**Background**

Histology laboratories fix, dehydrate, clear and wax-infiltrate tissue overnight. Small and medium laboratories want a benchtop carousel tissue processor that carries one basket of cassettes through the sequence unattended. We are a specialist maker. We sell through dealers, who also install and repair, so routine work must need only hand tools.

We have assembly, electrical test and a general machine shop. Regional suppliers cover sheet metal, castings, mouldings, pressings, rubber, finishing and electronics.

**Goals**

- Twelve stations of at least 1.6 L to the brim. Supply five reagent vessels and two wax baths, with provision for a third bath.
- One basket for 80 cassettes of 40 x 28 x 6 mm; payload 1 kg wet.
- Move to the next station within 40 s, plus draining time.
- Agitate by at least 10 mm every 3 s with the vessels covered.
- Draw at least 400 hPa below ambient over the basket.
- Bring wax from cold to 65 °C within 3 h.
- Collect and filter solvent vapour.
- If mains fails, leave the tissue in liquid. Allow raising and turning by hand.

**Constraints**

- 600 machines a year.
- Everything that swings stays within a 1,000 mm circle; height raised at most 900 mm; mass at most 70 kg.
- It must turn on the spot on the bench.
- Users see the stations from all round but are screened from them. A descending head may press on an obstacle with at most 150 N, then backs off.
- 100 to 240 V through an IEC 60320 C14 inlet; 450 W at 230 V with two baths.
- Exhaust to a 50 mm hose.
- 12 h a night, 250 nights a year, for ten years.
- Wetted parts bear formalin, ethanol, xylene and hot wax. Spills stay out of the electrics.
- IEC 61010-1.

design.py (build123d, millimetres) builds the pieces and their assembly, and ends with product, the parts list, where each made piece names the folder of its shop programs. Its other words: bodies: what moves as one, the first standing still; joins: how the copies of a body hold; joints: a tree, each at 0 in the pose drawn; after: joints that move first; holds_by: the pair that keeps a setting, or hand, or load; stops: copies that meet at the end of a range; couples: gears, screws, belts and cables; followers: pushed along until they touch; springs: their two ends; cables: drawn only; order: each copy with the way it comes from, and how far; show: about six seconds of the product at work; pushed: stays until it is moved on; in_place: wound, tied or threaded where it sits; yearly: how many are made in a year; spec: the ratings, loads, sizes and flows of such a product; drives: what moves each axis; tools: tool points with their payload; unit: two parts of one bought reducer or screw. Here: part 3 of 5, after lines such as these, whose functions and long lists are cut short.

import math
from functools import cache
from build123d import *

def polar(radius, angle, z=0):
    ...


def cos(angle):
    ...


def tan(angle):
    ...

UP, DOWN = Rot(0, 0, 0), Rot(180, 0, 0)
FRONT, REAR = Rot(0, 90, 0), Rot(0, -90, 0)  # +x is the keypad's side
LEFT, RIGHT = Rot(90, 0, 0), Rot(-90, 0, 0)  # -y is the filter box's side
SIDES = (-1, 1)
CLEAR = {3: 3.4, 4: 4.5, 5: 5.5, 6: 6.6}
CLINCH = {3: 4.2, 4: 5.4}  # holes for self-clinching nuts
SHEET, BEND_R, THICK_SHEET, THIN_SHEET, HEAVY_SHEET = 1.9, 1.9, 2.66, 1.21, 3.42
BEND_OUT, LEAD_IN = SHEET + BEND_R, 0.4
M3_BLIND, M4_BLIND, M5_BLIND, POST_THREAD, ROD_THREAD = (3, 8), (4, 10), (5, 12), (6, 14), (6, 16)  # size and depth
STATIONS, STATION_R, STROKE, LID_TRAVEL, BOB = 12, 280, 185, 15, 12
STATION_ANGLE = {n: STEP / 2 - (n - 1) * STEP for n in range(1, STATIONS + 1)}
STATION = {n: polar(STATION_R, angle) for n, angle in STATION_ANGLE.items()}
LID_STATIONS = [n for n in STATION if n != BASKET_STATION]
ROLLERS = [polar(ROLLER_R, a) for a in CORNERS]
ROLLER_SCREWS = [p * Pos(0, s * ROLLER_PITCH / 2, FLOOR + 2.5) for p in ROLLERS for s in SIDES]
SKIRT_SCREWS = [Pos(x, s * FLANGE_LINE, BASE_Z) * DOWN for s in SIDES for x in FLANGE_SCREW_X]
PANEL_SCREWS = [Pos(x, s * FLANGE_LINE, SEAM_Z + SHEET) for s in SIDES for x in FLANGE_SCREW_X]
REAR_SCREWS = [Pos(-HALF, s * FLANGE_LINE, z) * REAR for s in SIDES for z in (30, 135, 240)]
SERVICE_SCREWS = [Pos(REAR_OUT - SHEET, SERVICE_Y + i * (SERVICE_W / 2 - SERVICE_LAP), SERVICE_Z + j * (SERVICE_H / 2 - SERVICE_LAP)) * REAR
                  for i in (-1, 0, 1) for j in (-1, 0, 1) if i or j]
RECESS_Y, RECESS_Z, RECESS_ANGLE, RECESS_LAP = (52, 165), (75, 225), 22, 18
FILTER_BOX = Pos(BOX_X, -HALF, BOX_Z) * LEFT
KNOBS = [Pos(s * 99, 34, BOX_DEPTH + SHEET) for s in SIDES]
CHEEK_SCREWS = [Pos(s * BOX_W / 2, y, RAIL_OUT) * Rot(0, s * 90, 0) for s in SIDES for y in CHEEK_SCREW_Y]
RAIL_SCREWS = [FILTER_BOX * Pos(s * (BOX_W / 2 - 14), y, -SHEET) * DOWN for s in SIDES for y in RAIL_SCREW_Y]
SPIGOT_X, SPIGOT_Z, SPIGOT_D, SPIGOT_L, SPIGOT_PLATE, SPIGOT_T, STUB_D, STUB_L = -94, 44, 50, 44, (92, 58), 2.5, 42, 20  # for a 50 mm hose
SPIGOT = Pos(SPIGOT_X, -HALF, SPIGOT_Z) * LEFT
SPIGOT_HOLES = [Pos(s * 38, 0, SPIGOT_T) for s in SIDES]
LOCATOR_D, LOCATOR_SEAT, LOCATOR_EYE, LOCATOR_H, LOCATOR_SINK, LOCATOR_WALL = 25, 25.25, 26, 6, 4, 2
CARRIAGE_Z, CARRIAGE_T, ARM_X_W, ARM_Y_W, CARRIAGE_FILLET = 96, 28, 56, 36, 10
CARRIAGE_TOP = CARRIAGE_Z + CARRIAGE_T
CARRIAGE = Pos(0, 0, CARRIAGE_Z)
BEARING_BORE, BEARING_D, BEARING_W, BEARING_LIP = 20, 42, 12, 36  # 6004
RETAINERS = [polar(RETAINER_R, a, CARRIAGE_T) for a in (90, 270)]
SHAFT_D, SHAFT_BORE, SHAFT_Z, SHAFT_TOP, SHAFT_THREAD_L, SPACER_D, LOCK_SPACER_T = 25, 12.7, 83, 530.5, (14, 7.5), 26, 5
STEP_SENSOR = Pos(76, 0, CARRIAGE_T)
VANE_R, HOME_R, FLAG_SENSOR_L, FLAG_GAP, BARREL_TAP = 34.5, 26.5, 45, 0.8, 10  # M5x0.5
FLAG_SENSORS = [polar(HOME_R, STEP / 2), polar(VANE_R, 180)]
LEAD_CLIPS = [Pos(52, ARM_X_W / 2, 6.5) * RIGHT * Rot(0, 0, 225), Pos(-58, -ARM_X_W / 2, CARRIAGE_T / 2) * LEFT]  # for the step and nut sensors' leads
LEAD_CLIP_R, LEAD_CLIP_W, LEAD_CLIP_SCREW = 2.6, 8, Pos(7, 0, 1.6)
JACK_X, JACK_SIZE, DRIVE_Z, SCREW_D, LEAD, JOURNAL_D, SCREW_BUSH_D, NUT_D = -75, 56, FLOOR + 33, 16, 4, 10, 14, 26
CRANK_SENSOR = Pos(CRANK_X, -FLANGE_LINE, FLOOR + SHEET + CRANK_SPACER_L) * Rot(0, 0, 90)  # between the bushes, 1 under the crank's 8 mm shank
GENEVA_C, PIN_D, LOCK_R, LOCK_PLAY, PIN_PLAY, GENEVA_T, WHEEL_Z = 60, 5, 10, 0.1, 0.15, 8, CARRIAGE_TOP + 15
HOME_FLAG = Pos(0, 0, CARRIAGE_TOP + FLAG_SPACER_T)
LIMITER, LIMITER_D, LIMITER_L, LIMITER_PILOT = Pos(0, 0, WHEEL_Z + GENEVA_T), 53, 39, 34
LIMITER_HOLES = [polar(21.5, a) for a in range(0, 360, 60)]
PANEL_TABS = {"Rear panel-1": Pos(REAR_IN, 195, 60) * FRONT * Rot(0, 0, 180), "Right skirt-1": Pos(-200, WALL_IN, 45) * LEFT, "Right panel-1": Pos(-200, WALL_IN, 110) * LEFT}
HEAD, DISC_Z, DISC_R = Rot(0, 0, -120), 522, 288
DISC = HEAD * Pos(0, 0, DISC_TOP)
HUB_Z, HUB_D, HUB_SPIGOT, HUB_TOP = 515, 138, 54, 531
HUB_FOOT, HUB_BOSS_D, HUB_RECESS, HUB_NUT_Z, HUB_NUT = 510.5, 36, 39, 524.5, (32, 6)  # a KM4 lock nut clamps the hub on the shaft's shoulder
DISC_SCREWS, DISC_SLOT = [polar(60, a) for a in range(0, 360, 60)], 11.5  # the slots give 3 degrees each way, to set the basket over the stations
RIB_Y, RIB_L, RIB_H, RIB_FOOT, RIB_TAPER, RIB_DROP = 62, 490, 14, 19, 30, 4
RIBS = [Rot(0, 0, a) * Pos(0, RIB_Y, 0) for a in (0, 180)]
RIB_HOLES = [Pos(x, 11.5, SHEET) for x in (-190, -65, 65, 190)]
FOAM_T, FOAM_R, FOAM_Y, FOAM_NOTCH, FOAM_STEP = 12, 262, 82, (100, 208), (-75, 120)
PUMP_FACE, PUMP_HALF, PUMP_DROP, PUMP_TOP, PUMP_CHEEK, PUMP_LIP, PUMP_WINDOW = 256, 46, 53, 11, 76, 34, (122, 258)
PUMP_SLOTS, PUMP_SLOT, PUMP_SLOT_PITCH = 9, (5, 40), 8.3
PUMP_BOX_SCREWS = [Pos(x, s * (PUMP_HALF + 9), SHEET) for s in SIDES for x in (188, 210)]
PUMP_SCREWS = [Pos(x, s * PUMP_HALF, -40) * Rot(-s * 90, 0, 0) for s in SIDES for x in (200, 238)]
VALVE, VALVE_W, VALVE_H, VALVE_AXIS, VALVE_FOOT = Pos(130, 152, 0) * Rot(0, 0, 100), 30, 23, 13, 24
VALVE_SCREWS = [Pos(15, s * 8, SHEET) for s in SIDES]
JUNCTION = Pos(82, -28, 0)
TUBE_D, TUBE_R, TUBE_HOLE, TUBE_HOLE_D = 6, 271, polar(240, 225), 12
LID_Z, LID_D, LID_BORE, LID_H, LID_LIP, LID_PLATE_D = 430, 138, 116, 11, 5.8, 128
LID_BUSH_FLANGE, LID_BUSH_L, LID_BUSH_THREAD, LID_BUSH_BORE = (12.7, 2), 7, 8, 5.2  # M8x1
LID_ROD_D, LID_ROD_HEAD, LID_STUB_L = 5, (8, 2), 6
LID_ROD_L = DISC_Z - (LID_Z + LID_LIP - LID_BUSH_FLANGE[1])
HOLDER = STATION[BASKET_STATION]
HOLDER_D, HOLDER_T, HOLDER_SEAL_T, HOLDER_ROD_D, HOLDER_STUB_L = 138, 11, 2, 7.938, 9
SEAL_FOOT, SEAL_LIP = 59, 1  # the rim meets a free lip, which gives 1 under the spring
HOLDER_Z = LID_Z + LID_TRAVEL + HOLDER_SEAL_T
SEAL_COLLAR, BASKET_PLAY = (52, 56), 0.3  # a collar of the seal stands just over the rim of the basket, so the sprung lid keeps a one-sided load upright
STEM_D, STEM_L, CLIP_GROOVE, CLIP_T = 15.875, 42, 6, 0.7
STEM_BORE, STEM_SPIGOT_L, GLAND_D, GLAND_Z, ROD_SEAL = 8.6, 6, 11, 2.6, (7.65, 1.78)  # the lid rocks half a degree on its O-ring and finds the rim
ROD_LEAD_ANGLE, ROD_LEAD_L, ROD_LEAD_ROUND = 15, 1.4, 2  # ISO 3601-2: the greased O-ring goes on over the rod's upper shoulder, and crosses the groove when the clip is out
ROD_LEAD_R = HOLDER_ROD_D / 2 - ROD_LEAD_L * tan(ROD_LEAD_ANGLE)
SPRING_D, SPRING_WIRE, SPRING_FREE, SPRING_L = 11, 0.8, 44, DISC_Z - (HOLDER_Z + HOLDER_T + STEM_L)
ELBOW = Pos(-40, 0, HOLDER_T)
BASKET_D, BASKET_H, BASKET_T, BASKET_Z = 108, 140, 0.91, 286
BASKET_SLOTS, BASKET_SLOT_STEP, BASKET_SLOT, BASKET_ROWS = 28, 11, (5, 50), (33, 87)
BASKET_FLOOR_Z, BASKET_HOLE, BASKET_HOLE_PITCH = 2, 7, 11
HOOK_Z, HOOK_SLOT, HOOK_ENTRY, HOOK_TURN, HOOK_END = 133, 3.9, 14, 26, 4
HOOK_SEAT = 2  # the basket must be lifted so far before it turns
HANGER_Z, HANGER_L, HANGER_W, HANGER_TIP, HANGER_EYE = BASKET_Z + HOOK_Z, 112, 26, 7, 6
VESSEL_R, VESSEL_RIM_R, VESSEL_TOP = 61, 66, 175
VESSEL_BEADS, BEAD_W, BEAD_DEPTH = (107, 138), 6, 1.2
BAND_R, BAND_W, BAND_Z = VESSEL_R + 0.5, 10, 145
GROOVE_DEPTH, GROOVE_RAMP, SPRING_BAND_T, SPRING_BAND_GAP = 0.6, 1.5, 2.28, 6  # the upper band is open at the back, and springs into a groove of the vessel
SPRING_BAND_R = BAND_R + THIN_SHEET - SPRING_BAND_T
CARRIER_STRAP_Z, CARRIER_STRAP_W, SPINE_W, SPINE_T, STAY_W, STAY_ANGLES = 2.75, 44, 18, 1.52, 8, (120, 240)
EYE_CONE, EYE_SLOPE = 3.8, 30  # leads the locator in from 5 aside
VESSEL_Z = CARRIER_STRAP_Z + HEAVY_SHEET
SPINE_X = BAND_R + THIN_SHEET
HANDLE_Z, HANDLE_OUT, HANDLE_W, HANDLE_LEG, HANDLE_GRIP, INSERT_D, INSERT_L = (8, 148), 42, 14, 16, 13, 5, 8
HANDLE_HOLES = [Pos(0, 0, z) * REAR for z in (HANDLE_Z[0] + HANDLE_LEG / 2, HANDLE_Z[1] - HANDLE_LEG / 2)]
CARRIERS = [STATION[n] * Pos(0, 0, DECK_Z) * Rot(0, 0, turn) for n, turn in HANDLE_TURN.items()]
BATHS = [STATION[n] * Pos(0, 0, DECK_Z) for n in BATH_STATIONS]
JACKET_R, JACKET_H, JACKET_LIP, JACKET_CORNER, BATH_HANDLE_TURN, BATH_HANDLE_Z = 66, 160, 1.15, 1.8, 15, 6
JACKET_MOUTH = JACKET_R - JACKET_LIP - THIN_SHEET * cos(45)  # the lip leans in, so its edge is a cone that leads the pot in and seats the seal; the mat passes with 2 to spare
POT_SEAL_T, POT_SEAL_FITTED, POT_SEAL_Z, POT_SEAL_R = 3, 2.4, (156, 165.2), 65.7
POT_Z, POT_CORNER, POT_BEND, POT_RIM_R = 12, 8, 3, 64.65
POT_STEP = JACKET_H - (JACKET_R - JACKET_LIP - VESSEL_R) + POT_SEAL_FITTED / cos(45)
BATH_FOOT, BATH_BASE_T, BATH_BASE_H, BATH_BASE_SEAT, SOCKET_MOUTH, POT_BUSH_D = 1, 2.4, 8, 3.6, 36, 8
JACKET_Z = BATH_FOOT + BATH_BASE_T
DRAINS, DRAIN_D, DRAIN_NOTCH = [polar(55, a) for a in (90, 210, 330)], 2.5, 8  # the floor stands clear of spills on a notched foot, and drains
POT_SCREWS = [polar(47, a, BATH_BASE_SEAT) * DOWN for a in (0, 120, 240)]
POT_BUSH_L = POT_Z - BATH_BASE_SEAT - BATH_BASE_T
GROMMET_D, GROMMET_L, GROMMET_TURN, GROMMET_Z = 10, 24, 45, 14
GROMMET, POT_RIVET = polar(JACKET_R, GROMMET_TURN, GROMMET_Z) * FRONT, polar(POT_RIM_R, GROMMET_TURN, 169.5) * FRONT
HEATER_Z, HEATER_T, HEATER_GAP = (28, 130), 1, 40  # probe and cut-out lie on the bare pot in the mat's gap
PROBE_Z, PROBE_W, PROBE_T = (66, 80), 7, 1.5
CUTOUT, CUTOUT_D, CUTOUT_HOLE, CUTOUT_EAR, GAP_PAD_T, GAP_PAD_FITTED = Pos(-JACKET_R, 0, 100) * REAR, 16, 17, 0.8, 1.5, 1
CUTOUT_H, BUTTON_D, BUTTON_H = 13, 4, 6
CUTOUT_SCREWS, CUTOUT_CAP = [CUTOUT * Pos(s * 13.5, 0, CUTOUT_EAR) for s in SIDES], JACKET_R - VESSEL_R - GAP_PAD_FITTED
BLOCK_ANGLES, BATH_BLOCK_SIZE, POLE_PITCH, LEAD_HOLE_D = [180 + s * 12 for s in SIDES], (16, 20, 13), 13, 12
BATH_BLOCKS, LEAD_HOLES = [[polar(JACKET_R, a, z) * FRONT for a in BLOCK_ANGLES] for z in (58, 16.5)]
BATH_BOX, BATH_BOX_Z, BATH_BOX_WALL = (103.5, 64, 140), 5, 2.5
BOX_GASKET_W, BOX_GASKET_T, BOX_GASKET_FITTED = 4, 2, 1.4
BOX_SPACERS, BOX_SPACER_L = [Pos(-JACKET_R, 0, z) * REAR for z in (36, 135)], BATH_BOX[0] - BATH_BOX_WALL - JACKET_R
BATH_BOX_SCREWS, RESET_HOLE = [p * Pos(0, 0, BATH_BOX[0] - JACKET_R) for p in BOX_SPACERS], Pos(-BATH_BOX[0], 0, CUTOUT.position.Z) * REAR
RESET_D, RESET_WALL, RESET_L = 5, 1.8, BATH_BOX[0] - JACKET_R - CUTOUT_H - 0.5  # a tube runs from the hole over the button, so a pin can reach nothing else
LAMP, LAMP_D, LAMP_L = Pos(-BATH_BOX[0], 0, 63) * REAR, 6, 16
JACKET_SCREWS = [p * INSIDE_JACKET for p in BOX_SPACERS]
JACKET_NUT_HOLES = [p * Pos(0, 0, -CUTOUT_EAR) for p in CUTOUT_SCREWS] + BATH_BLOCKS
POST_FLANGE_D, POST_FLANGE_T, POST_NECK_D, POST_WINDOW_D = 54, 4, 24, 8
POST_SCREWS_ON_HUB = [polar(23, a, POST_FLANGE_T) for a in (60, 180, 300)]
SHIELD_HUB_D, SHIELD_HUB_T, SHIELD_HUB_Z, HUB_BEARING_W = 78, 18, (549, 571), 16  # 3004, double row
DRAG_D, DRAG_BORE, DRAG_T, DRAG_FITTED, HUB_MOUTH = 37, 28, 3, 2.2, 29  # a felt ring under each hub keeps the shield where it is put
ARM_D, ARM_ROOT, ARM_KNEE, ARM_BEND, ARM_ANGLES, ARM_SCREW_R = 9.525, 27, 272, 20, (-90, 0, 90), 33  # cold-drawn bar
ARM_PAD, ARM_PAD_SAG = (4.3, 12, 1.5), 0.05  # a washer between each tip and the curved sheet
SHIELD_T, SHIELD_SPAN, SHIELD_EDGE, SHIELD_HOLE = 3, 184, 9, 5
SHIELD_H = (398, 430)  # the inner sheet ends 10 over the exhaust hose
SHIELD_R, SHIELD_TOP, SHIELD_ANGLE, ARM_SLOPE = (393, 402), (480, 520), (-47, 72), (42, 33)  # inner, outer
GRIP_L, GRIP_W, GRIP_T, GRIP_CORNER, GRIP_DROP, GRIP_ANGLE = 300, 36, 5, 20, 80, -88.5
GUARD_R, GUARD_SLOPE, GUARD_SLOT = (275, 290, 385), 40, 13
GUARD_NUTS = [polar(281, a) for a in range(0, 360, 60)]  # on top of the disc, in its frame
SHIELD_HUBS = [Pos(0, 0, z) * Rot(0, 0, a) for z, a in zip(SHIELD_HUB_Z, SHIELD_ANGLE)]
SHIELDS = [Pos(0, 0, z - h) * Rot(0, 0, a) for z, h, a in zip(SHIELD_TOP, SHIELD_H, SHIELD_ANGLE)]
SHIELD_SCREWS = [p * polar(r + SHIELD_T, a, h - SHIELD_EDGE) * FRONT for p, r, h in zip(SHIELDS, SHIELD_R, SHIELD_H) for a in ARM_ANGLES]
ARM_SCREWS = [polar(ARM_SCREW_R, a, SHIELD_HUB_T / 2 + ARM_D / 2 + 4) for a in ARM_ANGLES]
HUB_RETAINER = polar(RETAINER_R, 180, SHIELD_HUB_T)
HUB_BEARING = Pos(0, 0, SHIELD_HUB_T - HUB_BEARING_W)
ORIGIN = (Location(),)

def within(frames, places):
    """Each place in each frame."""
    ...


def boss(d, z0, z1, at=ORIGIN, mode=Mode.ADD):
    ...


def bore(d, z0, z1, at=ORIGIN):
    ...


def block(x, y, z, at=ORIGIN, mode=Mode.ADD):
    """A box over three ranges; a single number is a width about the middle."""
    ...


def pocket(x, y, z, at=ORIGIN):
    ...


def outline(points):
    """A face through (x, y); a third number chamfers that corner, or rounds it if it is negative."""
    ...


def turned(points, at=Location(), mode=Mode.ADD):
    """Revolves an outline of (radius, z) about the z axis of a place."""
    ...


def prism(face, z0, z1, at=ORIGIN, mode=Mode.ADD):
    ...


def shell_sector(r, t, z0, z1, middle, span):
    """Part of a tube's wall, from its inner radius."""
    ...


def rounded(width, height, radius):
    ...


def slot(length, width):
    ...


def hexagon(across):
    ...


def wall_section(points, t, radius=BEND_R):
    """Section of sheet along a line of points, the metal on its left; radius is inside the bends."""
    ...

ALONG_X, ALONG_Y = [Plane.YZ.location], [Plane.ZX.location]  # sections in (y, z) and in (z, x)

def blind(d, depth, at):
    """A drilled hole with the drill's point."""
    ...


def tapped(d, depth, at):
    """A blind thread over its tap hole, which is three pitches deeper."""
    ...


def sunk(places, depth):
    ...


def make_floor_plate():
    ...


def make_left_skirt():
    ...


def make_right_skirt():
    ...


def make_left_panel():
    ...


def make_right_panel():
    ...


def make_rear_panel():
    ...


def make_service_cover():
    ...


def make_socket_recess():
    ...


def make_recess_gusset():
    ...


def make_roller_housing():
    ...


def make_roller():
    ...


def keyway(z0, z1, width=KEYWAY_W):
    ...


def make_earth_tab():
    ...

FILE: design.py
def make_bath_socket():
    with BuildPart() as part:
        prism(rounded(26, 40, 4), 0, 3)
        prism(rounded(21, 21, 3), 0, 24)
        boss(20, -8, 0)
        bore(3.3, 0, 3, [Pos(0, s * 15, 0) for s in SIDES])
        pocket(15, 15, (12, 24))
        for turn in (UP, Rot(0, 0, 180)):  # the locking lever's two hooks
            prism(outline([(6, 10), (6, 14.6), (35, 14.6), (35, 13.8), (31, 13.1), (31, 13.8), (9, 13.8), (9, 10)]), -5, 5, [turn * ALONG_Y[0]])
        for s in SIDES:  # its cheeks, their pivots and its thumb bar
            prism(outline([(10, 4, -2), (17, 4, -2), (23, -16.6), (17, -16.6)]), *sorted((s * 10.5, s * 11.3)), ALONG_Y)
            boss(5, 10.5, 12.1, [Pos(0, 0, 14) * Rot(-s * 90, 0, 0)])
        block((-16.6, -15.8), 2 * 11.3, (17, 23))
        turned([(0, 10.5), (2, 10.5), (2, 15.6, -0.8), (0, 15.6)], Pos(0, 0, 8) * REAR)  # the screw that holds the insert
    return part.part


def make_socket_cap():
    with BuildPart() as part:
        block(15, 15, (21, 24))
        prism(rounded(26, 26, 4), 24, 31)
        block(27.4, 8, (27, 31))  # lugs for the lever
    return part.part


def make_bath_plug():
    with BuildPart() as part:
        block(15, 15, (12, 24))
        prism(rounded(26, 26, 4), 24, 62)
        block(27.4, 8, (27, 31))  # lugs for the lever
        prism(hexagon(17), 62, 69)
    return part.part


# ---- Head

ROD_HOLES = within(HEAD.inverse(), [STATION[n] for n in LID_STATIONS])
RIB_SCREWS = within(RIBS, RIB_HOLES) + within(VALVE, VALVE_SCREWS)


def make_top_disc():
    window = Pos(sum(PUMP_WINDOW) / 2, 0, 0)
    with BuildPart() as part:
        boss(2 * DISC_R, -THICK_SHEET, 0)
        prism(rounded(PUMP_WINDOW[1] - PUMP_WINDOW[0], 2 * PUMP_HALF + 5, 2), -THICK_SHEET, 0, [window], Mode.SUBTRACT)
        prism(slot(DISC_SLOT, CLEAR[5]), -THICK_SHEET, 0, within(DISC_SCREWS, Rot(0, 0, 90)), Mode.SUBTRACT)
        for d, places in ((HUB_SPIGOT + 0.2, ORIGIN), (3.2, ROD_HOLES), (6.2, [HEAD.inverse() * HOLDER]), (TUBE_HOLE_D, [TUBE_HOLE]), (3, PUMP_BOX_SCREWS + [JUNCTION]), (CLINCH[4], RIB_SCREWS + GUARD_NUTS)):
            bore(d, -2 * THICK_SHEET, 0, places)
    return part.part


def make_guard_collar():
    """Its top lies against the disc at z = 0; the slots clear the lids' rods and the holder's spring."""
    inner, knee, rim = GUARD_R
    with BuildPart() as part:
        revolve(Plane.XZ * wall_section([(inner, -SHIELD_T), (knee, -SHIELD_T), (rim, -SHIELD_T - (rim - knee) * tan(GUARD_SLOPE))], SHIELD_T, SHIELD_T), Axis.Z)
        prism(slot(2 * GUARD_SLOT, GUARD_SLOT), -SHIELD_T, 0, [polar(STATION_R - GUARD_SLOT / 2, a) for a in STATION_ANGLE.values()], Mode.SUBTRACT)
        bore(SHIELD_HOLE, -SHIELD_T, 0, GUARD_NUTS)
    return part.part


HUB_SCREW_HOLES = within(HEAD, DISC_SCREWS)
HUB_POST_HOLES = within(HEAD * Pos(0, 0, HUB_TOP - HUB_Z - POST_FLANGE_T), POST_SCREWS_ON_HUB)


def make_disc_hub():
    r, foot, flange, seat, top = BEARING_BORE / 2 + 0.01, HUB_FOOT - HUB_Z, DISC_Z - HUB_Z, HUB_NUT_Z - HUB_Z, HUB_TOP - HUB_Z
    with BuildPart() as part:
        turned([(r, foot, 0.3), (HUB_BOSS_D / 2, foot, 0.5), (HUB_BOSS_D / 2, 0), (HUB_D / 2, 0, 0.5), (HUB_D / 2, flange, 0.5), (HUB_SPIGOT / 2, flange), (HUB_SPIGOT / 2, top, 0.5),
                (HUB_RECESS / 2, top, 0.3), (HUB_RECESS / 2, seat), (r, seat)])
        keyway(foot, seat)
        bore(5, 0, flange, HUB_SCREW_HOLES)
        tapped(*M3_BLIND, HUB_POST_HOLES)
    return part.part


def make_disc_rib():
    with BuildPart() as part:
        prism(wall_section([(0, RIB_H), (0, 0), (RIB_FOOT, 0)], SHEET), -RIB_L / 2, RIB_L / 2, ALONG_X)
        for s in SIDES:
            prism(outline([(RIB_H, s * (RIB_L / 2 - RIB_TAPER)), (RIB_H, s * RIB_L / 2), (RIB_H - RIB_DROP, s * RIB_L / 2)]), 0, SHEET, ALONG_Y, Mode.SUBTRACT)
        bore(CLEAR[4], -SHEET, 0, RIB_HOLES)
    return part.part


def make_right_foam():
    with BuildPart() as part:
        with BuildSketch() as plan:
            Circle(FOAM_R + 6)
            with Locations((0, FOAM_Y)):
                Rectangle(2 * DISC_R, 2 * DISC_R, align=(Align.CENTER, Align.MAX), mode=Mode.SUBTRACT)
            with Locations(FOAM_NOTCH):
                Rectangle(DISC_R, DISC_R, align=(Align.MIN, Align.MAX), mode=Mode.SUBTRACT)
            with Locations(FOAM_STEP):
                Rectangle(DISC_R, DISC_R, align=(Align.MAX, Align.MAX), mode=Mode.SUBTRACT)
            fillet(plan.vertices(), 6)
        extrude(amount=FOAM_T)
    return part.part


def make_left_foam():
    with BuildPart() as part:
        with BuildSketch() as plan:
            Circle(FOAM_R)
            with Locations((0, -FOAM_Y)):
                Rectangle(2 * DISC_R, 2 * DISC_R, align=(Align.CENTER, Align.MIN), mode=Mode.SUBTRACT)
            with Locations(TUBE_HOLE):
                SlotOverall(90, 24, mode=Mode.SUBTRACT)  # for the tube
            fillet(plan.vertices().filter_by(lambda v: math.hypot(v.X, v.Y) > FOAM_R - 1), 6)
        extrude(amount=FOAM_T)
    return part.part

def make_pump_box():
    rear, step, relief, half = PUMP_FACE - PUMP_CHEEK, PUMP_FACE - PUMP_LIP, BEND_OUT + 1, PUMP_HALF
    with BuildPart() as part:
        prism(wall_section([(rear, -half), (PUMP_FACE, -half), (PUMP_FACE, half), (rear, half)], SHEET), -PUMP_DROP, PUMP_TOP - relief)
        pocket((rear, step), 3 * half, (-relief, PUMP_TOP))
        prism(wall_section([(PUMP_TOP, step), (PUMP_TOP, PUMP_FACE), (-PUMP_DROP, PUMP_FACE)], SHEET), relief - half, half - relief, ALONG_Y)
        for s in SIDES:
            prism(wall_section([(s * half, -PUMP_DROP), (s * half, 0), (s * (RIB_Y - 1), 0)][::s], SHEET), rear, step - 3, ALONG_X)
        slots = [Pos(PUMP_FACE, (k - (PUMP_SLOTS - 1) / 2) * PUMP_SLOT_PITCH, -PUMP_DROP / 2) * FRONT for k in range(PUMP_SLOTS)]
        pocket(PUMP_SLOT[1], PUMP_SLOT[0], (-SHEET, 0), slots)
        bore(CLEAR[3], -SHEET, 0, PUMP_BOX_SCREWS)
        bore(CLEAR[4], -SHEET, 0, PUMP_SCREWS)
    return part.part


PUMP_PORTS = [Pos(208, y, 10) for y in (20, -20)]  # suction, exhaust


def make_pump():
    with BuildPart() as part:
        prism(rounded(56, 64, 5), -49, 3, [Pos(219, 0, 0)])
        boss(38, 0, 66, [Pos(126, 0, -27) * FRONT])
        boss(12, -16, -SHEET, PUMP_SCREWS)  # rubber mounts
        block(12, 10, (-8, 4), PUMP_PORTS)
        bore(4, -10, 0, PUMP_SCREWS)
    return part.part


VALVE_SEAT = Pos(0, 0, VALVE_AXIS) * FRONT


def make_valve_bracket():
    with BuildPart() as part:
        prism(wall_section([(0, VALVE_FOOT), (0, 0), (VALVE_H, 0)], SHEET), -VALVE_W / 2, VALVE_W / 2, ALONG_Y)
        bore(10.3, 0, SHEET, [VALVE_SEAT])
        bore(CLEAR[4], -SHEET, 0, VALVE_SCREWS)
    return part.part


def make_valve():
    with BuildPart() as part:
        prism(rounded(20, 25, 3), -28, 0, [Pos(0.5, 0, 0)])
        turned([(0, -43), (7, -43, 1), (7, -40), (9, -40, 1), (9, -28), (5, -28), (5, 14, 0.6), (0, 14)])
        prism(hexagon(17), -39, -33)
        bore(5, 7, 14)
    return part.part


def make_hose_tee():
    with BuildPart() as part:
        boss(5, -5, 0)
        block(9, 9, (0, 11))
        boss(8, -11, 11, [Pos(0, 0, 6) * LEFT])
    return part.part


def make_hose_elbow():
    with BuildPart() as part:
        boss(5, -5, 0)
        prism(hexagon(9), 0, 4)
        block(9, 9, (4, 15))
        boss(9, 0, 16, [Pos(0, 0, 10) * LEFT])
    return part.part


def make_junction():
    with BuildPart() as part:
        block(26, 40, (0, 4))
        boss(9, 0, 15, [Pos(0, y, 0) for y in (-14, 14)])
        bore(CLEAR[3], 0, 4)
    return part.part


def make_tube_clip():
    with BuildPart() as part:
        prism(rounded(16, 10.5, 3), -2, 2, [Pos(0, 0, 4.5) * LEFT])
        prism(rounded(13.4, 7.6, 2.4), -2, 2, [Pos(0, 0, 4.6) * LEFT], Mode.SUBTRACT)
        pocket(20, 20, (-2, 0))
        block(14, 9, (0, 0.8))
    return part.part


def make_tube_grommet():
    r, hole, under = TUBE_D / 2 + 1, TUBE_HOLE_D / 2, -THICK_SHEET
    with BuildPart() as part:
        turned([(r, under - 1.5, 0.5), (hole + 0.7, under - 1.5, 0.6), (hole + 0.7, under), (hole, under), (hole, 0), (hole + 2, 0), (hole + 2, 2, -1), (r, 2, 0.5)])
    return part.part


def make_line_filter():
    with BuildPart() as part:
        turned([(0, -24), (4, -24), (4, -17), (5.5, -17, 1), (5.5, 17, 1), (4, 17), (4, 24), (0, 24)], Pos(0, 0, 5.5) * LEFT)
    return part.part


LINE_FILTER = polar(245, -88, FOAM_T)


def make_lid_plate():
    with BuildPart() as part:
        boss(LID_PLATE_D, 0, THIN_SHEET)
        bore(LID_BUSH_THREAD + 0.3, 0, THIN_SHEET)
    return part.part


def make_lid_seal():
    r, inner, plate, top = LID_D / 2, LID_BORE / 2, LID_PLATE_D / 2, LID_LIP + THIN_SHEET
    with BuildPart() as part:
        turned([(inner + 0.2, 0, -0.5), (r - 0.2, 0, -1), (r, LID_LIP), (r - 0.2, LID_H, -1), (inner + 2, LID_H, -1), (inner, top), (plate, top), (plate, LID_LIP), (inner, LID_LIP)])
    return part.part


def make_lid_bush():
    r, shank, (d, t) = LID_BUSH_BORE / 2, LID_BUSH_THREAD / 2, LID_BUSH_FLANGE
    with BuildPart() as part:
        turned([(r, -t), (d / 2, -t, 0.3), (d / 2, 0), (shank, 0), (shank, LID_BUSH_L, 0.7), (r, LID_BUSH_L)])
    return part.part


def make_lid_rod():
    r, (d, t) = LID_ROD_D / 2, LID_ROD_HEAD
    with BuildPart() as part:
        turned([(0, -LID_ROD_L - t), (d / 2, -LID_ROD_L - t, -0.8), (d / 2, -LID_ROD_L), (r, -LID_ROD_L), (r, 0), (1.35, 0), (1.35, 0.5), (1.5, 0.5), (1.5, LID_STUB_L, 0.3), (0, LID_STUB_L)])
    return part.part


HOLDER_CLIP_Z, GROOVE_W = HOLDER_Z - LID_TRAVEL - CLIP_T, 0.9


def make_holder_rod():
    r, groove, foot, spigot = HOLDER_ROD_D / 2, HOLDER_CLIP_Z + CLIP_T - DISC_Z, HANGER_Z - DISC_Z, HANGER_EYE / 2 - 0.05
    with BuildPart() as part:
        turned([(0, foot - HEAVY_SHEET), (spigot, foot - HEAVY_SHEET, 0.8), (spigot, foot), (r, foot), (r, groove - GROOVE_W), (CLIP_GROOVE / 2, groove - GROOVE_W), (CLIP_GROOVE / 2, groove),
                (ROD_LEAD_R, groove), (r, groove + ROD_LEAD_L, -ROD_LEAD_ROUND), (r, -ROD_LEAD_L, -ROD_LEAD_ROUND), (ROD_LEAD_R, 0), (3, 0), (3, HOLDER_STUB_L, 0.6), (0, HOLDER_STUB_L)])
    return part.part


def make_holder_lid():
    with BuildPart() as part:
        turned([(STEM_BORE / 2, 0), (HOLDER_D / 2, 0, 0.5), (HOLDER_D / 2, HOLDER_T, 1.5), (GLAND_D / 2, HOLDER_T, 0.5), (GLAND_D / 2, GLAND_Z), (STEM_BORE / 2, GLAND_Z)])
        bore(5, -HOLDER_T, 0, [ELBOW])
    return part.part


def make_holder_seal():
    (inner, outer), lip, collar = SEAL_COLLAR, SEAL_LIP - HOLDER_SEAL_T, BASKET_Z + BASKET_H + BASKET_PLAY - (HOLDER_Z - LID_TRAVEL)
    with BuildPart() as part:
        turned([(inner + 0.2, collar, -0.5), (outer - 0.2, collar, -0.5), (outer, -HOLDER_SEAL_T, -0.5), (HOLDER_D / 2, -HOLDER_SEAL_T), (HOLDER_D / 2, lip), (SEAL_FOOT, lip, -0.5), (SEAL_FOOT, 0), (inner, 0)])
    return part.part


def make_holder_stem():
    r, seat = STEM_BORE / 2, GLAND_D / 2 + 0.04
    with BuildPart() as part:
        turned([(r, -STEM_SPIGOT_L), (seat, -STEM_SPIGOT_L, 0.3), (seat, 0), (STEM_D / 2, 0), (STEM_D / 2, STEM_L, 0.5), (r, STEM_L)])
    return part.part


def make_holder_spring():
    with BuildPart() as part:
        boss(SPRING_D, 0, SPRING_L)
        bore(SPRING_D - 2 * SPRING_WIRE, 0, SPRING_L)
    return part.part


def make_e_clip():
    with BuildPart() as part:
        boss(12, 0, CLIP_T)
        bore(CLIP_GROOVE, 0, CLIP_T)
        pocket((0, 6), 5.3, (0, CLIP_T))
    return part.part


def make_hanger():
    with BuildPart() as part:
        x, y, tip, shoulder = HANGER_L / 2, HANGER_W / 2, HANGER_TIP / 2, BASKET_D / 2 - BASKET_T - 0.5
        side = [(-x, -tip, -1), (-shoulder, -tip), (-shoulder, -tip - 2), (-y, -y, -20), (y, -y, -20), (shoulder, -tip - 2), (shoulder, -tip), (x, -tip, -1)]
        prism(outline(side + [(-p[0], -p[1], *p[2:]) for p in side]), -HEAVY_SHEET, 0)
        bore(HANGER_EYE, -HEAVY_SHEET, 0)
    return part.part


BASKET_SLOT_ANGLES = [180 + (k - (BASKET_SLOTS - 1) / 2) * BASKET_SLOT_STEP for k in range(BASKET_SLOTS)]  # the seam lies in the plain strip at 0
HOOK_ANGLES, HOOK_FLOOR = (90, 270), HOOK_Z - HOOK_SEAT - HOOK_SLOT


def make_basket_wall():
    r = BASKET_D / 2
    reach = (r - 3, r + 1)
    with BuildPart() as part:
        boss(BASKET_D, 0, BASKET_H)
        bore(BASKET_D - 2 * BASKET_T, 0, BASKET_H)
        prism(slot(*BASKET_SLOT[::-1]), *reach, [polar(0, a, z) * FRONT for a in BASKET_SLOT_ANGLES for z in BASKET_ROWS], Mode.SUBTRACT)
        for a in HOOK_ANGLES:  # bayonet slots: seat, way and entry
            for start, arc, top in ((a - HOOK_END, 2 * HOOK_END, HOOK_Z), (a, HOOK_TURN, HOOK_Z - HOOK_SEAT), (a + HOOK_TURN - HOOK_ENTRY / 2, HOOK_ENTRY, BASKET_H)):
                section = Plane.XZ * outline([(reach[0], HOOK_FLOOR), (reach[1], HOOK_FLOOR), (reach[1], top), (reach[0], top)])
                revolve(Rot(0, 0, start) * section, Axis.Z, arc, mode=Mode.SUBTRACT)
    return part.part


def make_basket_floor():
    r, grid = BASKET_D / 2 - BASKET_T, [k * BASKET_HOLE_PITCH for k in range(-4, 5)]
    with BuildPart() as part:
        boss(2 * r, 0, BASKET_T)
        bore(BASKET_HOLE, 0, BASKET_T, [Pos(x, y, 0) for x in grid for y in grid if math.hypot(x, y) < r - BASKET_HOLE])
    return part.part


# ---- Vessels and wax baths

def spun(line, corner):
    """Revolves the wall along its outer line of (radius, z), from the axis out and up."""
    revolve(Plane.XZ * wall_section(line, THIN_SHEET, corner), Axis.Z)


def make_vessel():
    line, lip = [(0, VESSEL_Z), (VESSEL_R, VESSEL_Z)], VESSEL_TOP - THIN_SHEET * cos(45)
    for z in VESSEL_BEADS:
        line += [(VESSEL_R, z - BEAD_W / 2), (VESSEL_R - BEAD_DEPTH, z), (VESSEL_R, z + BEAD_W / 2)]
    low, high = BAND_Z - 0.3, BAND_Z + BAND_W + 0.3
    line += [(VESSEL_R, low - GROOVE_RAMP), (VESSEL_R - GROOVE_DEPTH, low), (VESSEL_R - GROOVE_DEPTH, high), (VESSEL_R, high + GROOVE_RAMP), (VESSEL_RIM_R - 2.5, lip - 3.5), (VESSEL_RIM_R + 1, lip)]
    with BuildPart() as part:
        spun(line, 2.5)
    return part.part


def make_carrier_band():
    with BuildPart() as part:
        boss(2 * (BAND_R + THIN_SHEET), 0, BAND_W)
        bore(2 * BAND_R, 0, BAND_W)
    return part.part


def make_spring_band():
    with BuildPart() as part:
        shell_sector(SPRING_BAND_R, SPRING_BAND_T, 0, BAND_W, 0, 360 - SPRING_BAND_GAP)
    return part.part


def strap_blank():
    with BuildPart() as part:
        boss(2 * BAND_R, 0, HEAVY_SHEET)
        block(2 * BAND_R, CARRIER_STRAP_W, (0, HEAVY_SHEET), mode=Mode.INTERSECT)
        bore(LOCATOR_EYE, 0, HEAVY_SHEET)
    return part.part


def make_carrier_strap():  # takes the locator
    eye, rise = LOCATOR_EYE / 2, EYE_CONE * tan(EYE_SLOPE)
    with BuildPart() as part:
        add(strap_blank())
        turned([(0, 0), (eye + EYE_CONE, 0), (eye, rise), (0, rise)], mode=Mode.SUBTRACT)
    return part.part


def make_carrier_stay():
    with BuildPart() as part:
        block((0, THIN_SHEET), STAY_W, (0, BAND_Z + BAND_W))
    return part.part


def make_carrier_spine():
    with BuildPart() as part:
        block((0, SPINE_T), SPINE_W, (0, BAND_Z + BAND_W))
        bore(CLEAR[3], -SPINE_T, 0, HANDLE_HOLES)
    return part.part


def handle_moulding():
    (z0, z1), inner = HANDLE_Z, HANDLE_OUT - HANDLE_GRIP
    shape = outline([(0, z0), (HANDLE_OUT, z0, -6), (HANDLE_OUT, z1, -6), (0, z1), (0, z1 - HANDLE_LEG), (inner, z1 - HANDLE_LEG, -6), (inner, z0 + HANDLE_LEG, -6), (0, z0 + HANDLE_LEG)])
    with BuildPart() as part:
        extrude(Plane.XZ * shape, HANDLE_W / 2, both=True, taper=0.7)
        fillet([e for f in part.faces().filter_by(Plane.XZ) for e in f.edges() if e.center().X > 1], 2.5)
    return part.part


def make_handle():
    with BuildPart() as part:
        add(handle_moulding())
        blind(INSERT_D, INSERT_L + 1.5, HANDLE_HOLES)
    return part.part


def make_handle_insert():
    with BuildPart() as part:
        turned([(1.5, 0), (1.5, -INSERT_L), (INSERT_D / 2 - 0.02, -INSERT_L, 0.4), (INSERT_D / 2 - 0.02, 0)])
    return part.part


BATH_HANDLE = polar(JACKET_R, BATH_HANDLE_TURN, BATH_HANDLE_Z)
BATH_SCREWS = within(BATH_HANDLE * Pos(-THIN_SHEET - 0.07, 0, 0), HANDLE_HOLES)


def make_bath_jacket():
    with BuildPart() as part:
        spun([(JACKET_R, JACKET_Z), (JACKET_R, JACKET_H - JACKET_LIP), (JACKET_R - JACKET_LIP, JACKET_H)], JACKET_CORNER)
        bore(CLEAR[3], -3, 1, BATH_SCREWS + JACKET_SCREWS)
        for d, places in ((GROMMET_D, [GROMMET]), (LEAD_HOLE_D, LEAD_HOLES), (CUTOUT_HOLE, [CUTOUT]), (CLINCH[3], JACKET_NUT_HOLES)):
            bore(d, -2.5, 1, places)
    return part.part


def make_bath_base():
    t, spigot, eye, roof, seat = BATH_BASE_T, JACKET_R - THIN_SHEET - 0.2, LOCATOR_EYE / 2, LOCATOR_H + 0.5, BATH_BASE_SEAT
    floor = [(0, roof), (eye - 0.1, roof, -0.8), (eye, 4), (SOCKET_MOUTH / 2, BATH_FOOT), (JACKET_R - t - 0.2, BATH_FOOT, -0.6), (JACKET_R - t, 0), (JACKET_R - 0.1, 0, -1), (JACKET_R, JACKET_Z),
             (spigot, JACKET_Z), (spigot - 0.1, BATH_BASE_H, 0.4), (spigot - t + 0.3, BATH_BASE_H), (spigot - t + 0.2, JACKET_Z, -1), (SOCKET_MOUTH / 2 + 0.7, JACKET_Z, -2), (eye + t, 5.4),
             (eye + t - 0.1, roof + t, -2), (0, roof + t)]
    with BuildPart() as part:
        turned(floor)
        for place in POT_SCREWS:
            tower = place * DOWN
            turned([(0, BATH_FOOT - seat), (9, BATH_FOOT - seat), (9, JACKET_Z - seat), (7.1, JACKET_Z - seat, -0.8), (7, t, -1.5), (0, t)], tower)
            turned([(0, -seat), (4.6, -seat), (4.5, 0, -0.5), (CLEAR[4] / 2, 0), (CLEAR[4] / 2 + 0.05, t), (0, t)], tower, Mode.SUBTRACT)
        bore(DRAIN_D, 0, JACKET_Z, DRAINS)
        pocket((0, JACKET_R), DRAIN_NOTCH, (0, BATH_FOOT), DRAINS)
    return part.part


def make_bath_pot():
    floor = [(0, POT_Z), (VESSEL_R, POT_Z), (VESSEL_R, HEATER_Z[0])]
    wall = [floor[-1], (VESSEL_R, POT_STEP), (POT_RIM_R, POT_STEP + POT_RIM_R - VESSEL_R), (POT_RIM_R, VESSEL_TOP)]
    with BuildPart() as part:
        spun(floor, POT_CORNER)
        spun(wall, POT_BEND)
        bore(4.1, -2, 1, [POT_RIVET])
    return part.part


def make_pot_seal():
    """It hugs the pot's shoulder and fills the groove under it, so that drips run off outside the jacket."""
    (foot, top), plug = POT_SEAL_Z, JACKET_MOUTH - 0.3
    seat = [(r, POT_STEP + r - VESSEL_R - POT_SEAL_T / cos(45)) for r in (POT_SEAL_R, plug)]
    with BuildPart() as part:
        turned([(VESSEL_R, foot), (VESSEL_R, POT_STEP, -POT_BEND), (POT_RIM_R, POT_STEP + POT_RIM_R - VESSEL_R, -POT_BEND - THIN_SHEET), (POT_RIM_R, top), (POT_RIM_R + 0.9, top), *seat, (plug - 0.7, foot)])
    return part.part


def make_pot_bush():
    with BuildPart() as part:
        turned([(2, 0), (POT_BUSH_D / 2, 0, 0.4), (POT_BUSH_D / 2, POT_BUSH_L), (2, POT_BUSH_L)])
    return part.part


def make_heater_mat():
    with BuildPart() as part:
        shell_sector(VESSEL_R, HEATER_T, *HEATER_Z, 0, 360 - HEATER_GAP)
    return part.part


def make_bath_probe():
    with BuildPart() as part:
        shell_sector(VESSEL_R, PROBE_T, *PROBE_Z, 180, PROBE_W)
    return part.part


CUTOUT_TAGS = [Pos(0, s * (CUTOUT_D / 2 + 4), 10) for s in SIDES]


def make_cutout():
    with BuildPart() as part:
        turned([(0, -CUTOUT_CAP), (CUTOUT_D / 2, -CUTOUT_CAP), (CUTOUT_D / 2, CUTOUT_H, 1), (BUTTON_D / 2, CUTOUT_H), (BUTTON_D / 2, CUTOUT_H + BUTTON_H), (0, CUTOUT_H + BUTTON_H)])
        prism(slot(34, 8), 0, CUTOUT_EAR)
        block(5, CUTOUT_D + 8, (9, 11))
        bore(CLEAR[3], -CUTOUT_EAR, 0, within(CUTOUT.inverse(), CUTOUT_SCREWS))
    return part.part


def make_gap_pad():
    with BuildPart() as part:
        boss(CUTOUT_D - 2, -CUTOUT_CAP - GAP_PAD_T, -CUTOUT_CAP)
    return part.part


def make_bath_block():
    with BuildPart() as part:
        block(*BATH_BLOCK_SIZE[:2], (0, BATH_BLOCK_SIZE[2]))
        bore(CLEAR[3], 0, 4)
        bore(6.5, 4, BATH_BLOCK_SIZE[2])
    return part.part


def make_jacket_bush():
    r, neck = LEAD_HOLE_D / 2 - 1, LEAD_HOLE_D / 2
    with BuildPart() as part:
        turned([(r, -2.2), (neck, -2.2), (neck + 0.5, -1.8), (neck + 0.5, -1.6), (neck, -1.6), (neck, 0), (neck + 1, 0), (neck + 1, 1.2), (r, 1.2)])
    return part.part


BOX_MOUTH = Pos(-BATH_BOX[0] / 2, 0, BATH_BOX_Z + BATH_BOX[2] / 2) * REAR
RESET_BORE = [(0, 1), (RESET_D / 2, 1), (RESET_D / 2, 0), (RESET_D / 2 + 0.25, 0.5 - RESET_L), (RESET_D / 2 + 0.75, -RESET_L), (0, -RESET_L)]


def box_outline(wall):
    return rounded(BATH_BOX[2] - 2 * wall, BATH_BOX[1] - 2 * wall, 8 - wall)


def bath_box_body(wall):
    with BuildPart() as part:
        extrude(BOX_MOUTH * box_outline(wall), BATH_BOX[0] / 2 - wall, taper=1.5)
        fillet(part.edges().group_by(Axis.X)[0], 4 - wall)
    return part.part


def bath_box_moulding():
    """Moulded along x; its rim fits the gasket on the jacket."""
    tube = RESET_D / 2 + RESET_WALL
    with BuildPart() as part:
        add(bath_box_body(0))
        add(bath_box_body(BATH_BOX_WALL), mode=Mode.SUBTRACT)
        bore(2 * (JACKET_R + BOX_GASKET_FITTED), 0, JACKET_H)
        turned([(0, -1), (tube + 1.5, -1), (tube + 1.5, -BATH_BOX_WALL), (tube + 0.25, -BATH_BOX_WALL, -0.8), (tube, -RESET_L), (0, -RESET_L)], RESET_HOLE)
        turned(RESET_BORE, RESET_HOLE, Mode.SUBTRACT)
    return part.part


def make_bath_box():
    with BuildPart() as part:
        add(bath_box_moulding())
        bore(CLEAR[3], -BATH_BOX_WALL, 0, BATH_BOX_SCREWS)
        bore(LAMP_D, -BATH_BOX_WALL, 0, [LAMP])
    return part.part


def make_box_gasket():
    with BuildPart() as part:
        prism(box_outline(0.2) - box_outline(0.2 + BOX_GASKET_W), 0, BATH_BOX[0] / 2, [BOX_MOUTH])
        boss(2 * (JACKET_R + BOX_GASKET_T), 0, JACKET_H, mode=Mode.INTERSECT)
        bore(2 * JACKET_R, 0, JACKET_H)
    return part.part


def make_bath_lamp():
    r, wall = LAMP_D / 2, -BATH_BOX_WALL
    with BuildPart() as part:
        turned([(0, -LAMP_L), (r - 0.3, -LAMP_L), (r - 0.3, wall - 4), (r + 0.35, wall - 0.5), (r + 0.35, wall), (r, wall), (r, 0), (r + 0.8, 0), (r + 0.8, 1.5, -1), (0, 1.5)])
        bore(2 * r - 2, -LAMP_L, wall)
    return part.part


def make_box_spacer():
    with BuildPart() as part:
        prism(hexagon(ACROSS_FLATS[3]), 0, BOX_SPACER_L)
        bore(3, 0, 8, [UP, Pos(0, 0, BOX_SPACER_L) * DOWN])
    return part.part


def make_grommet():
    r, neck = 3, GROMMET_D / 2
    with BuildPart() as part:
        turned([(r, -2.6), (neck, -2.6), (neck + 0.6, -1.9), (neck + 0.6, -1.5), (neck, -1.5), (neck, 0), (8.5, 0), (8.5, GROMMET_L - 6, 1), (7, GROMMET_L - 6), (6.5, GROMMET_L), (r, GROMMET_L)])
    return part.part


# ---- Shields

# Spacers and inner rings slide onto the post and are clamped by its cap: one screw frees both shields
HUB_SPACER_T = SHIELD_HUB_Z[1] - SHIELD_HUB_Z[0] - HUB_BEARING_W
HUB_SPACERS = [Pos(0, 0, z + HUB_BEARING.position.Z - HUB_SPACER_T) for z in SHIELD_HUB_Z]
DRAG_Z = HUB_SPACER_T - HUB_BEARING.position.Z - DRAG_FITTED
POST_CAP, CAP_DEPTH, CAP_FLOOR, CAP_RECESS = Pos(0, 0, SHIELD_HUB_Z[1] + SHIELD_HUB_T), 6, 2.5, 12
POST_SHOULDER, POST_TOP = HUB_SPACERS[0].position.Z - HUB_TOP, POST_CAP.position.Z - CAP_DEPTH - 0.5 - HUB_TOP
POST_PILOT, POST_PILOT_BORE, POST_BORE, POST_BORE_L = 2.5, 34, 13, 16
POST_WINDOW = Pos(0, 0, POST_FLANGE_T + 0.8 + POST_WINDOW_D / 2) * FRONT


def make_centre_post():
    r, neck, pilot = BEARING_BORE / 2 - 0.005, POST_NECK_D / 2, HUB_RECESS / 2 - 0.02
    with BuildPart() as part:
        turned([(0, 0), (POST_PILOT_BORE / 2, 0), (POST_PILOT_BORE / 2, -POST_PILOT), (pilot, -POST_PILOT, 0.5), (pilot, 0), (POST_FLANGE_D / 2, 0), (POST_FLANGE_D / 2, POST_FLANGE_T, 0.5),
                (neck, POST_FLANGE_T), (neck, POST_SHOULDER), (r, POST_SHOULDER), (r, POST_TOP, 0.8), (0, POST_TOP)])
        blind(POST_BORE, POST_BORE_L, [DOWN])
        tapped(*POST_THREAD, [Pos(0, 0, POST_TOP)])
        bore(CLEAR[3], -POST_FLANGE_T, 0, POST_SCREWS_ON_HUB)
        bore(POST_WINDOW_D, 0, POST_NECK_D, [POST_WINDOW])  # the leads come out here
    return part.part


def make_post_cap():
    r, seat = BEARING_BORE / 2 - 0.05, CAP_FLOOR - CAP_DEPTH
    with BuildPart() as part:
        turned([(CLEAR[6] / 2, -CAP_DEPTH), (r, -CAP_DEPTH, 0.5), (r, 0), (12.5, 0), (12.5, 1.5, 0.3), (CAP_RECESS / 2, 1.5, 0.3), (CAP_RECESS / 2, seat), (CLEAR[6] / 2, seat)])
    return part.part


def make_lead_bush():
    r, hole, barb, neck = 3.3, POST_WINDOW_D / 2, 4.6, POST_NECK_D / 2
    with BuildPart() as part:
        turned([(r, barb - 1), (hole, barb - 1), (hole + 0.3, barb), (hole, barb), (hole, neck), (hole + 0.6, neck), (hole + 0.6, neck + 1), (r, neck + 1)])
    return part.part


def make_hub_spacer():
    r, nose = BEARING_BORE / 2 + 0.1, SPACER_D / 2
    with BuildPart() as part:
        turned([(r, 0, 0.3), (nose, 0), (nose, 0.4), (DRAG_D / 2, 0.4), (DRAG_D / 2, DRAG_Z), (nose, DRAG_Z), (nose, HUB_SPACER_T, 0.3), (r, HUB_SPACER_T, 0.3)])
    return part.part


def make_drag_ring():
    with BuildPart() as part:
        boss(DRAG_D, 0, DRAG_T)
        bore(DRAG_BORE, 0, DRAG_T)
    return part.part


ARM_SEATS = [polar(SHIELD_HUB_D / 2, a, SHIELD_HUB_T / 2) * FRONT for a in ARM_ANGLES]
ARM_SEAT_D, ARM_SEAT_L = ARM_D + 0.02, SHIELD_HUB_D / 2 - ARM_ROOT + 0.8


def make_shield_hub():
    r, seat, fit = SHIELD_HUB_D / 2, HUB_BEARING.position.Z, BEARING_D / 2 - 0.01  # N7
    with BuildPart() as part:
        turned([(HUB_MOUTH / 2, 0), (r, 0, 0.8), (r, SHIELD_HUB_T, 0.8), (fit, SHIELD_HUB_T, 0.4), (fit, seat), (BEARING_LIP / 2, seat), (BEARING_LIP / 2, seat - 0.4), (HUB_MOUTH / 2, seat - 0.4)])
        blind(ARM_SEAT_D, ARM_SEAT_L, ARM_SEATS)
        bore(4, -6, 1, ARM_SCREWS)
        tapped(*M4_BLIND, [HUB_RETAINER])
    return part.part


def arm_line(k):
    """(radius, z) of an arm's root, knee, ankle and tip, from its hub's underside."""
    root, tip = SHIELD_HUB_T / 2, SHIELD_TOP[k] - SHIELD_EDGE - SHIELD_HUB_Z[k]
    return [(ARM_ROOT, root), (ARM_KNEE, root), (ARM_KNEE + (root - tip) / tan(ARM_SLOPE[k]), tip), (SHIELD_R[k] - ARM_PAD_SAG - ARM_PAD[2], tip)]


def arm(k):
    line = arm_line(k)
    with BuildPart() as part:
        with BuildLine(Plane.XZ) as path:
            FilletPolyline(*line, radius=ARM_BEND)
        with BuildSketch(Plane((ARM_ROOT, 0, line[0][1]), z_dir=(1, 0, 0))):
            Circle(ARM_D / 2)
        sweep(path=path.line)
        tapped(*M4_BLIND, [Pos(line[-1][0], 0, line[-1][1]) * FRONT])
    return part.part


def make_inner_arm():
    return arm(0)


def make_outer_arm():
    return arm(1)


def shield(k):
    r = SHIELD_R[k]
    with BuildPart() as part:
        shell_sector(r, SHIELD_T, 0, SHIELD_H[k], 0, SHIELD_SPAN)
        bore(SHIELD_HOLE, -1, SHIELD_T + 1, [polar(r, a, SHIELD_H[k] - SHIELD_EDGE) * FRONT for a in ARM_ANGLES])
    return part.part


def make_inner_shield():
    return shield(0)


def make_outer_shield():
    return shield(1)


def make_grip():
    with BuildPart() as part:
        prism(outline([(0, 0), (GRIP_W, 0, -GRIP_CORNER), (GRIP_W, GRIP_L, -GRIP_CORNER), (0, GRIP_L)]), -GRIP_T / 2, GRIP_T / 2, [Plane.XZ.location])
    return part.part


# ---- Standard parts

ACROSS_FLATS = {3: 5.5, 4: 7, 5: 8, 6: 10, 8: 13, 10: 16, 20: 30}


def key_socket(across, top, depth):
    prism(hexagon(across), top - depth, top, mode=Mode.SUBTRACT)


@cache
def button_screw(d, length):  # ISO 7380
    head, high = {3: (5.7, 1.65), 4: (7.6, 2.2), 5: (9.5, 2.75), 6: (10.5, 3.3)}[d]
    with BuildPart() as part:
        turned([(0, -length), (d / 2, -length, 0.12 * d), (d / 2, 0), (head / 2, 0), (head / 2, 0.15 * high), (0.4 * head, 0.75 * high, -high), (0.25 * head, high), (0, high)])
        key_socket({3: 2, 4: 2.5, 5: 3, 6: 4}[d], high, 0.6 * high)
    return part.part


@cache
def cap_screw(d, length):  # ISO 4762
    head = {3: 5.5, 4: 7, 5: 8.5, 6: 10}[d]
    with BuildPart() as part:
        turned([(0, -length), (d / 2, -length, 0.12 * d), (d / 2, 0), (head / 2, 0), (head / 2, d, 0.1 * d), (0, d)])
        key_socket({3: 2.5, 4: 3, 5: 4, 6: 5}[d], d, 0.55 * d)
    return part.part


@cache
def hex_screw(d, length):  # ISO 4017
    with BuildPart() as part:
        add(nut(d, 0.7 * d))
        turned([(0, -length), (d / 2, -length, 0.12 * d), (d / 2, 0.7 * d), (0, 0.7 * d)])
    return part.part


@cache
def countersunk_screw(d, length):  # ISO 10642
    with BuildPart() as part:
        turned([(0, -length), (d / 2, -length, 0.1 * d), (d / 2, -0.62 * d), (1.12 * d, 0), (0, 0)])
        key_socket(2 * d / 3, 0, 0.44 * d)
    return part.part


@cache
def set_screw(d, length):  # ISO 4026
    with BuildPart() as part:
        turned([(0, -length), (d / 2, -length, 0.12 * d), (d / 2, 0), (0, 0)])
        key_socket(d / 2, 0, 0.39 * length)
    return part.part


@cache
def nut(d, high):
    with BuildPart() as part:
        prism(hexagon(ACROSS_FLATS[d]), 0, high)
        turned([(d / 2, 0), (0.58 * ACROSS_FLATS[d], 0, 0.07 * ACROSS_FLATS[d]), (0.58 * ACROSS_FLATS[d], high, 0.07 * ACROSS_FLATS[d]), (d / 2, high)], mode=Mode.INTERSECT)
    return part.part


@cache
def dome_nut(d):  # DIN 1587
    r = ACROSS_FLATS[d] / 2 - 0.2
    with BuildPart() as part:
        add(nut(d, 0.8 * d))
        turned([(0, 0.5 * d), (r, 0.5 * d), (r, 2 * d, -0.9 * r), (0, 2 * d)])
        bore(d, 0, 1.2 * d)
    return part.part

@cache
def dowel(d, length):  # ISO 2338
    with BuildPart() as part:
        turned([(0, 0), (d / 2, 0, 0.1 * d), (d / 2, length, 0.1 * d), (0, length)])
    return part.part


@cache
def clinch_nut(d):
    (r, high), shank = {3: (3.15, 1.5), 4: (3.95, 2)}[d], CLINCH[d] / 2
    with BuildPart() as part:
        turned([(d / 2, -0.9), (shank, -0.9), (shank, 0), (r, 0), (r, high), (d / 2, high)])
    return part.part


@cache
def washer(hole, d, t):
    with BuildPart() as part:
        boss(d, 0, t)
        bore(hole, 0, t)
    return part.part


@cache
def hex_spacer(d, length):
    """Male and female; the stud points to -z."""
    with BuildPart() as part:
        prism(hexagon(ACROSS_FLATS[d]), 0, length)
        boss(d, -6, 0)
        bore(d, length - 2 * d - 1, length)
    return part.part


def o_ring(inside, cord):
    with BuildPart() as part:
        Torus((inside + cord) / 2, cord / 2)
    return part.part


def rivet(d, grip):
    """As set, with a round head at each end."""
    r, high = 0.875 * d, 0.6 * d
    ball = (r ** 2 + high ** 2) / (2 * high)
    with BuildPart() as part:
        with BuildSketch(Plane.XZ):
            with BuildLine():
                Polyline((r, -grip), (d / 2, -grip), (d / 2, 0), (r, 0))
                RadiusArc((r, 0), (0, high), -ball)
                Line((0, high), (0, -grip - high))
                RadiusArc((0, -grip - high), (r, -grip), -ball)
            make_face()
        revolve(axis=Axis.Z)
    return part.part


def make_inner_ring():
    return washer(BEARING_BORE, 27, BEARING_W)


def make_outer_ring():
    with BuildPart() as part:
        turned([(13.8, 0), (BEARING_D / 2, 0, 0.3), (BEARING_D / 2, BEARING_W, 0.3), (13.8, BEARING_W)])
    return part.part


def make_hub_inner_ring():
    with BuildPart() as part:
        boss(27, 0, HUB_BEARING_W)
        boss(34, 3, HUB_BEARING_W - 3)
        bore(BEARING_BORE, 0, HUB_BEARING_W)
    return part.part


def make_hub_outer_ring():
    with BuildPart() as part:
        turned([(13.8, 0), (BEARING_D / 2, 0, 0.3), (BEARING_D / 2, HUB_BEARING_W, 0.3), (13.8, HUB_BEARING_W)])
        bore(34.06, 2.97, HUB_BEARING_W - 2.97)
    return part.part


# ---- Places of the copies

def copies(places, piece):
    return [place * piece for place in places]


def lifted(places, height):
    return sunk(places, -height)


def behind(screws, grip=2 * SHEET):
    return within(screws, Pos(0, 0, -grip) * DOWN)


CLINCHED = {"Left skirt-1": behind(PANEL_SCREWS[:3]) + behind(within(SPIGOT, SPIGOT_HOLES), SPIGOT_T + SHEET), "Right skirt-1": behind(PANEL_SCREWS[3:]),
            **{f"Filter rail-{k + 1}": behind(RAIL_SCREWS[2 * k:2 * k + 2] + within(FILTER_BOX, CHEEK_SCREWS[3 * k:3 * k + 3])) for k in (0, 1)},
            "Filter box-1": behind(within(FILTER_BOX, KNOBS)), "Rear panel-1": behind(REAR_SCREWS + SERVICE_SCREWS), "Top disc-1": behind(within(DISC, RIB_SCREWS), SHEET + THICK_SHEET) + within(DISC, GUARD_NUTS)}
CLINCH_NUTS = [(sheet, place) for sheet, places in CLINCHED.items() for place in places]
SENSORS = [CARRIAGE * STEP_SENSOR, CRANK_SENSOR]
FLAG_SENSOR_FACES = within(HOME_FLAG, within(FLAG_SENSORS, Pos(0, 0, -FLAG_GAP) * DOWN))
LIFT_NUT = Pos(JACK_X, 0, CARRIAGE_Z)
LEAD_CLIP_SCREWS = within(within(CARRIAGE, LEAD_CLIPS), LEAD_CLIP_SCREW)
ARM_PADS = sunk(SHIELD_SCREWS, SHIELD_T + ARM_PAD_SAG + ARM_PAD[2])
WHEEL_SCREWS = within(within(LIMITER, LIMITER_HOLES), Pos(0, 0, -GENEVA_T) * DOWN)
LOCK_SPACER_Z = CARRIAGE_TOP - 2 * BEARING_W - LOCK_SPACER_T
ALL_RETAINERS = within(CARRIAGE, RETAINERS) + within(SHIELD_HUBS, HUB_RETAINER)
HUB_BEARINGS = within(SHIELD_HUBS, HUB_BEARING)
HANDLES = within(CARRIERS, Pos(SPINE_X + SPINE_T, 0, 0)) + within(BATHS, BATH_HANDLE)
HANDLE_SCREWS = within(within(CARRIERS, Pos(SPINE_X, 0, 0)), HANDLE_HOLES) + within(BATHS, BATH_SCREWS)
HOLDER_LID = HOLDER * Pos(0, 0, HOLDER_Z)
VALVE_BODY = DISC * VALVE * VALVE_SEAT
GRIPS = [p * polar(r + SHIELD_T, GRIP_ANGLE, h - GRIP_DROP - GRIP_L) for p, r, h in zip(SHIELDS, SHIELD_R, SHIELD_H)]

if __name__ == "__main__":
    assembly = Compound(children=[
        make_floor_plate(),  # Floor plate-1
        *copies(ROLLERS, make_roller_housing()),  # Castor housing
        *copies(ROLLERS, make_roller()),  # Castor wheel
        *copies(ROLLER_SCREWS, button_screw(5, 8)),  # Castor screw
        make_left_skirt(),  # Left skirt-1
        make_right_skirt(),  # Right skirt-1
        *copies(SKIRT_SCREWS, button_screw(4, 8)),  # Skirt screw
        make_left_panel(),  # Left panel-1
        make_right_panel(),  # Right panel-1
        *copies(PANEL_SCREWS, button_screw(4, 6)),  # Panel screw
        make_rear_panel(),  # Rear panel-1
        make_socket_recess(),  # Socket recess-1
        *copies([Pos(0, 0, RECESS_Z[0] - SHEET), Pos(0, 0, RECESS_Z[1])], make_recess_gusset()),  # Recess gusset
        *copies([place for _, place in CLINCH_NUTS], clinch_nut(4)),  # Clinch nut
        *copies(list(PANEL_TABS.values()), make_earth_tab()),  # Panel earth tab
        make_service_cover(),  # Service cover-1
        *copies(REAR_SCREWS + SERVICE_SCREWS, button_screw(4, 6)),  # Rear screw
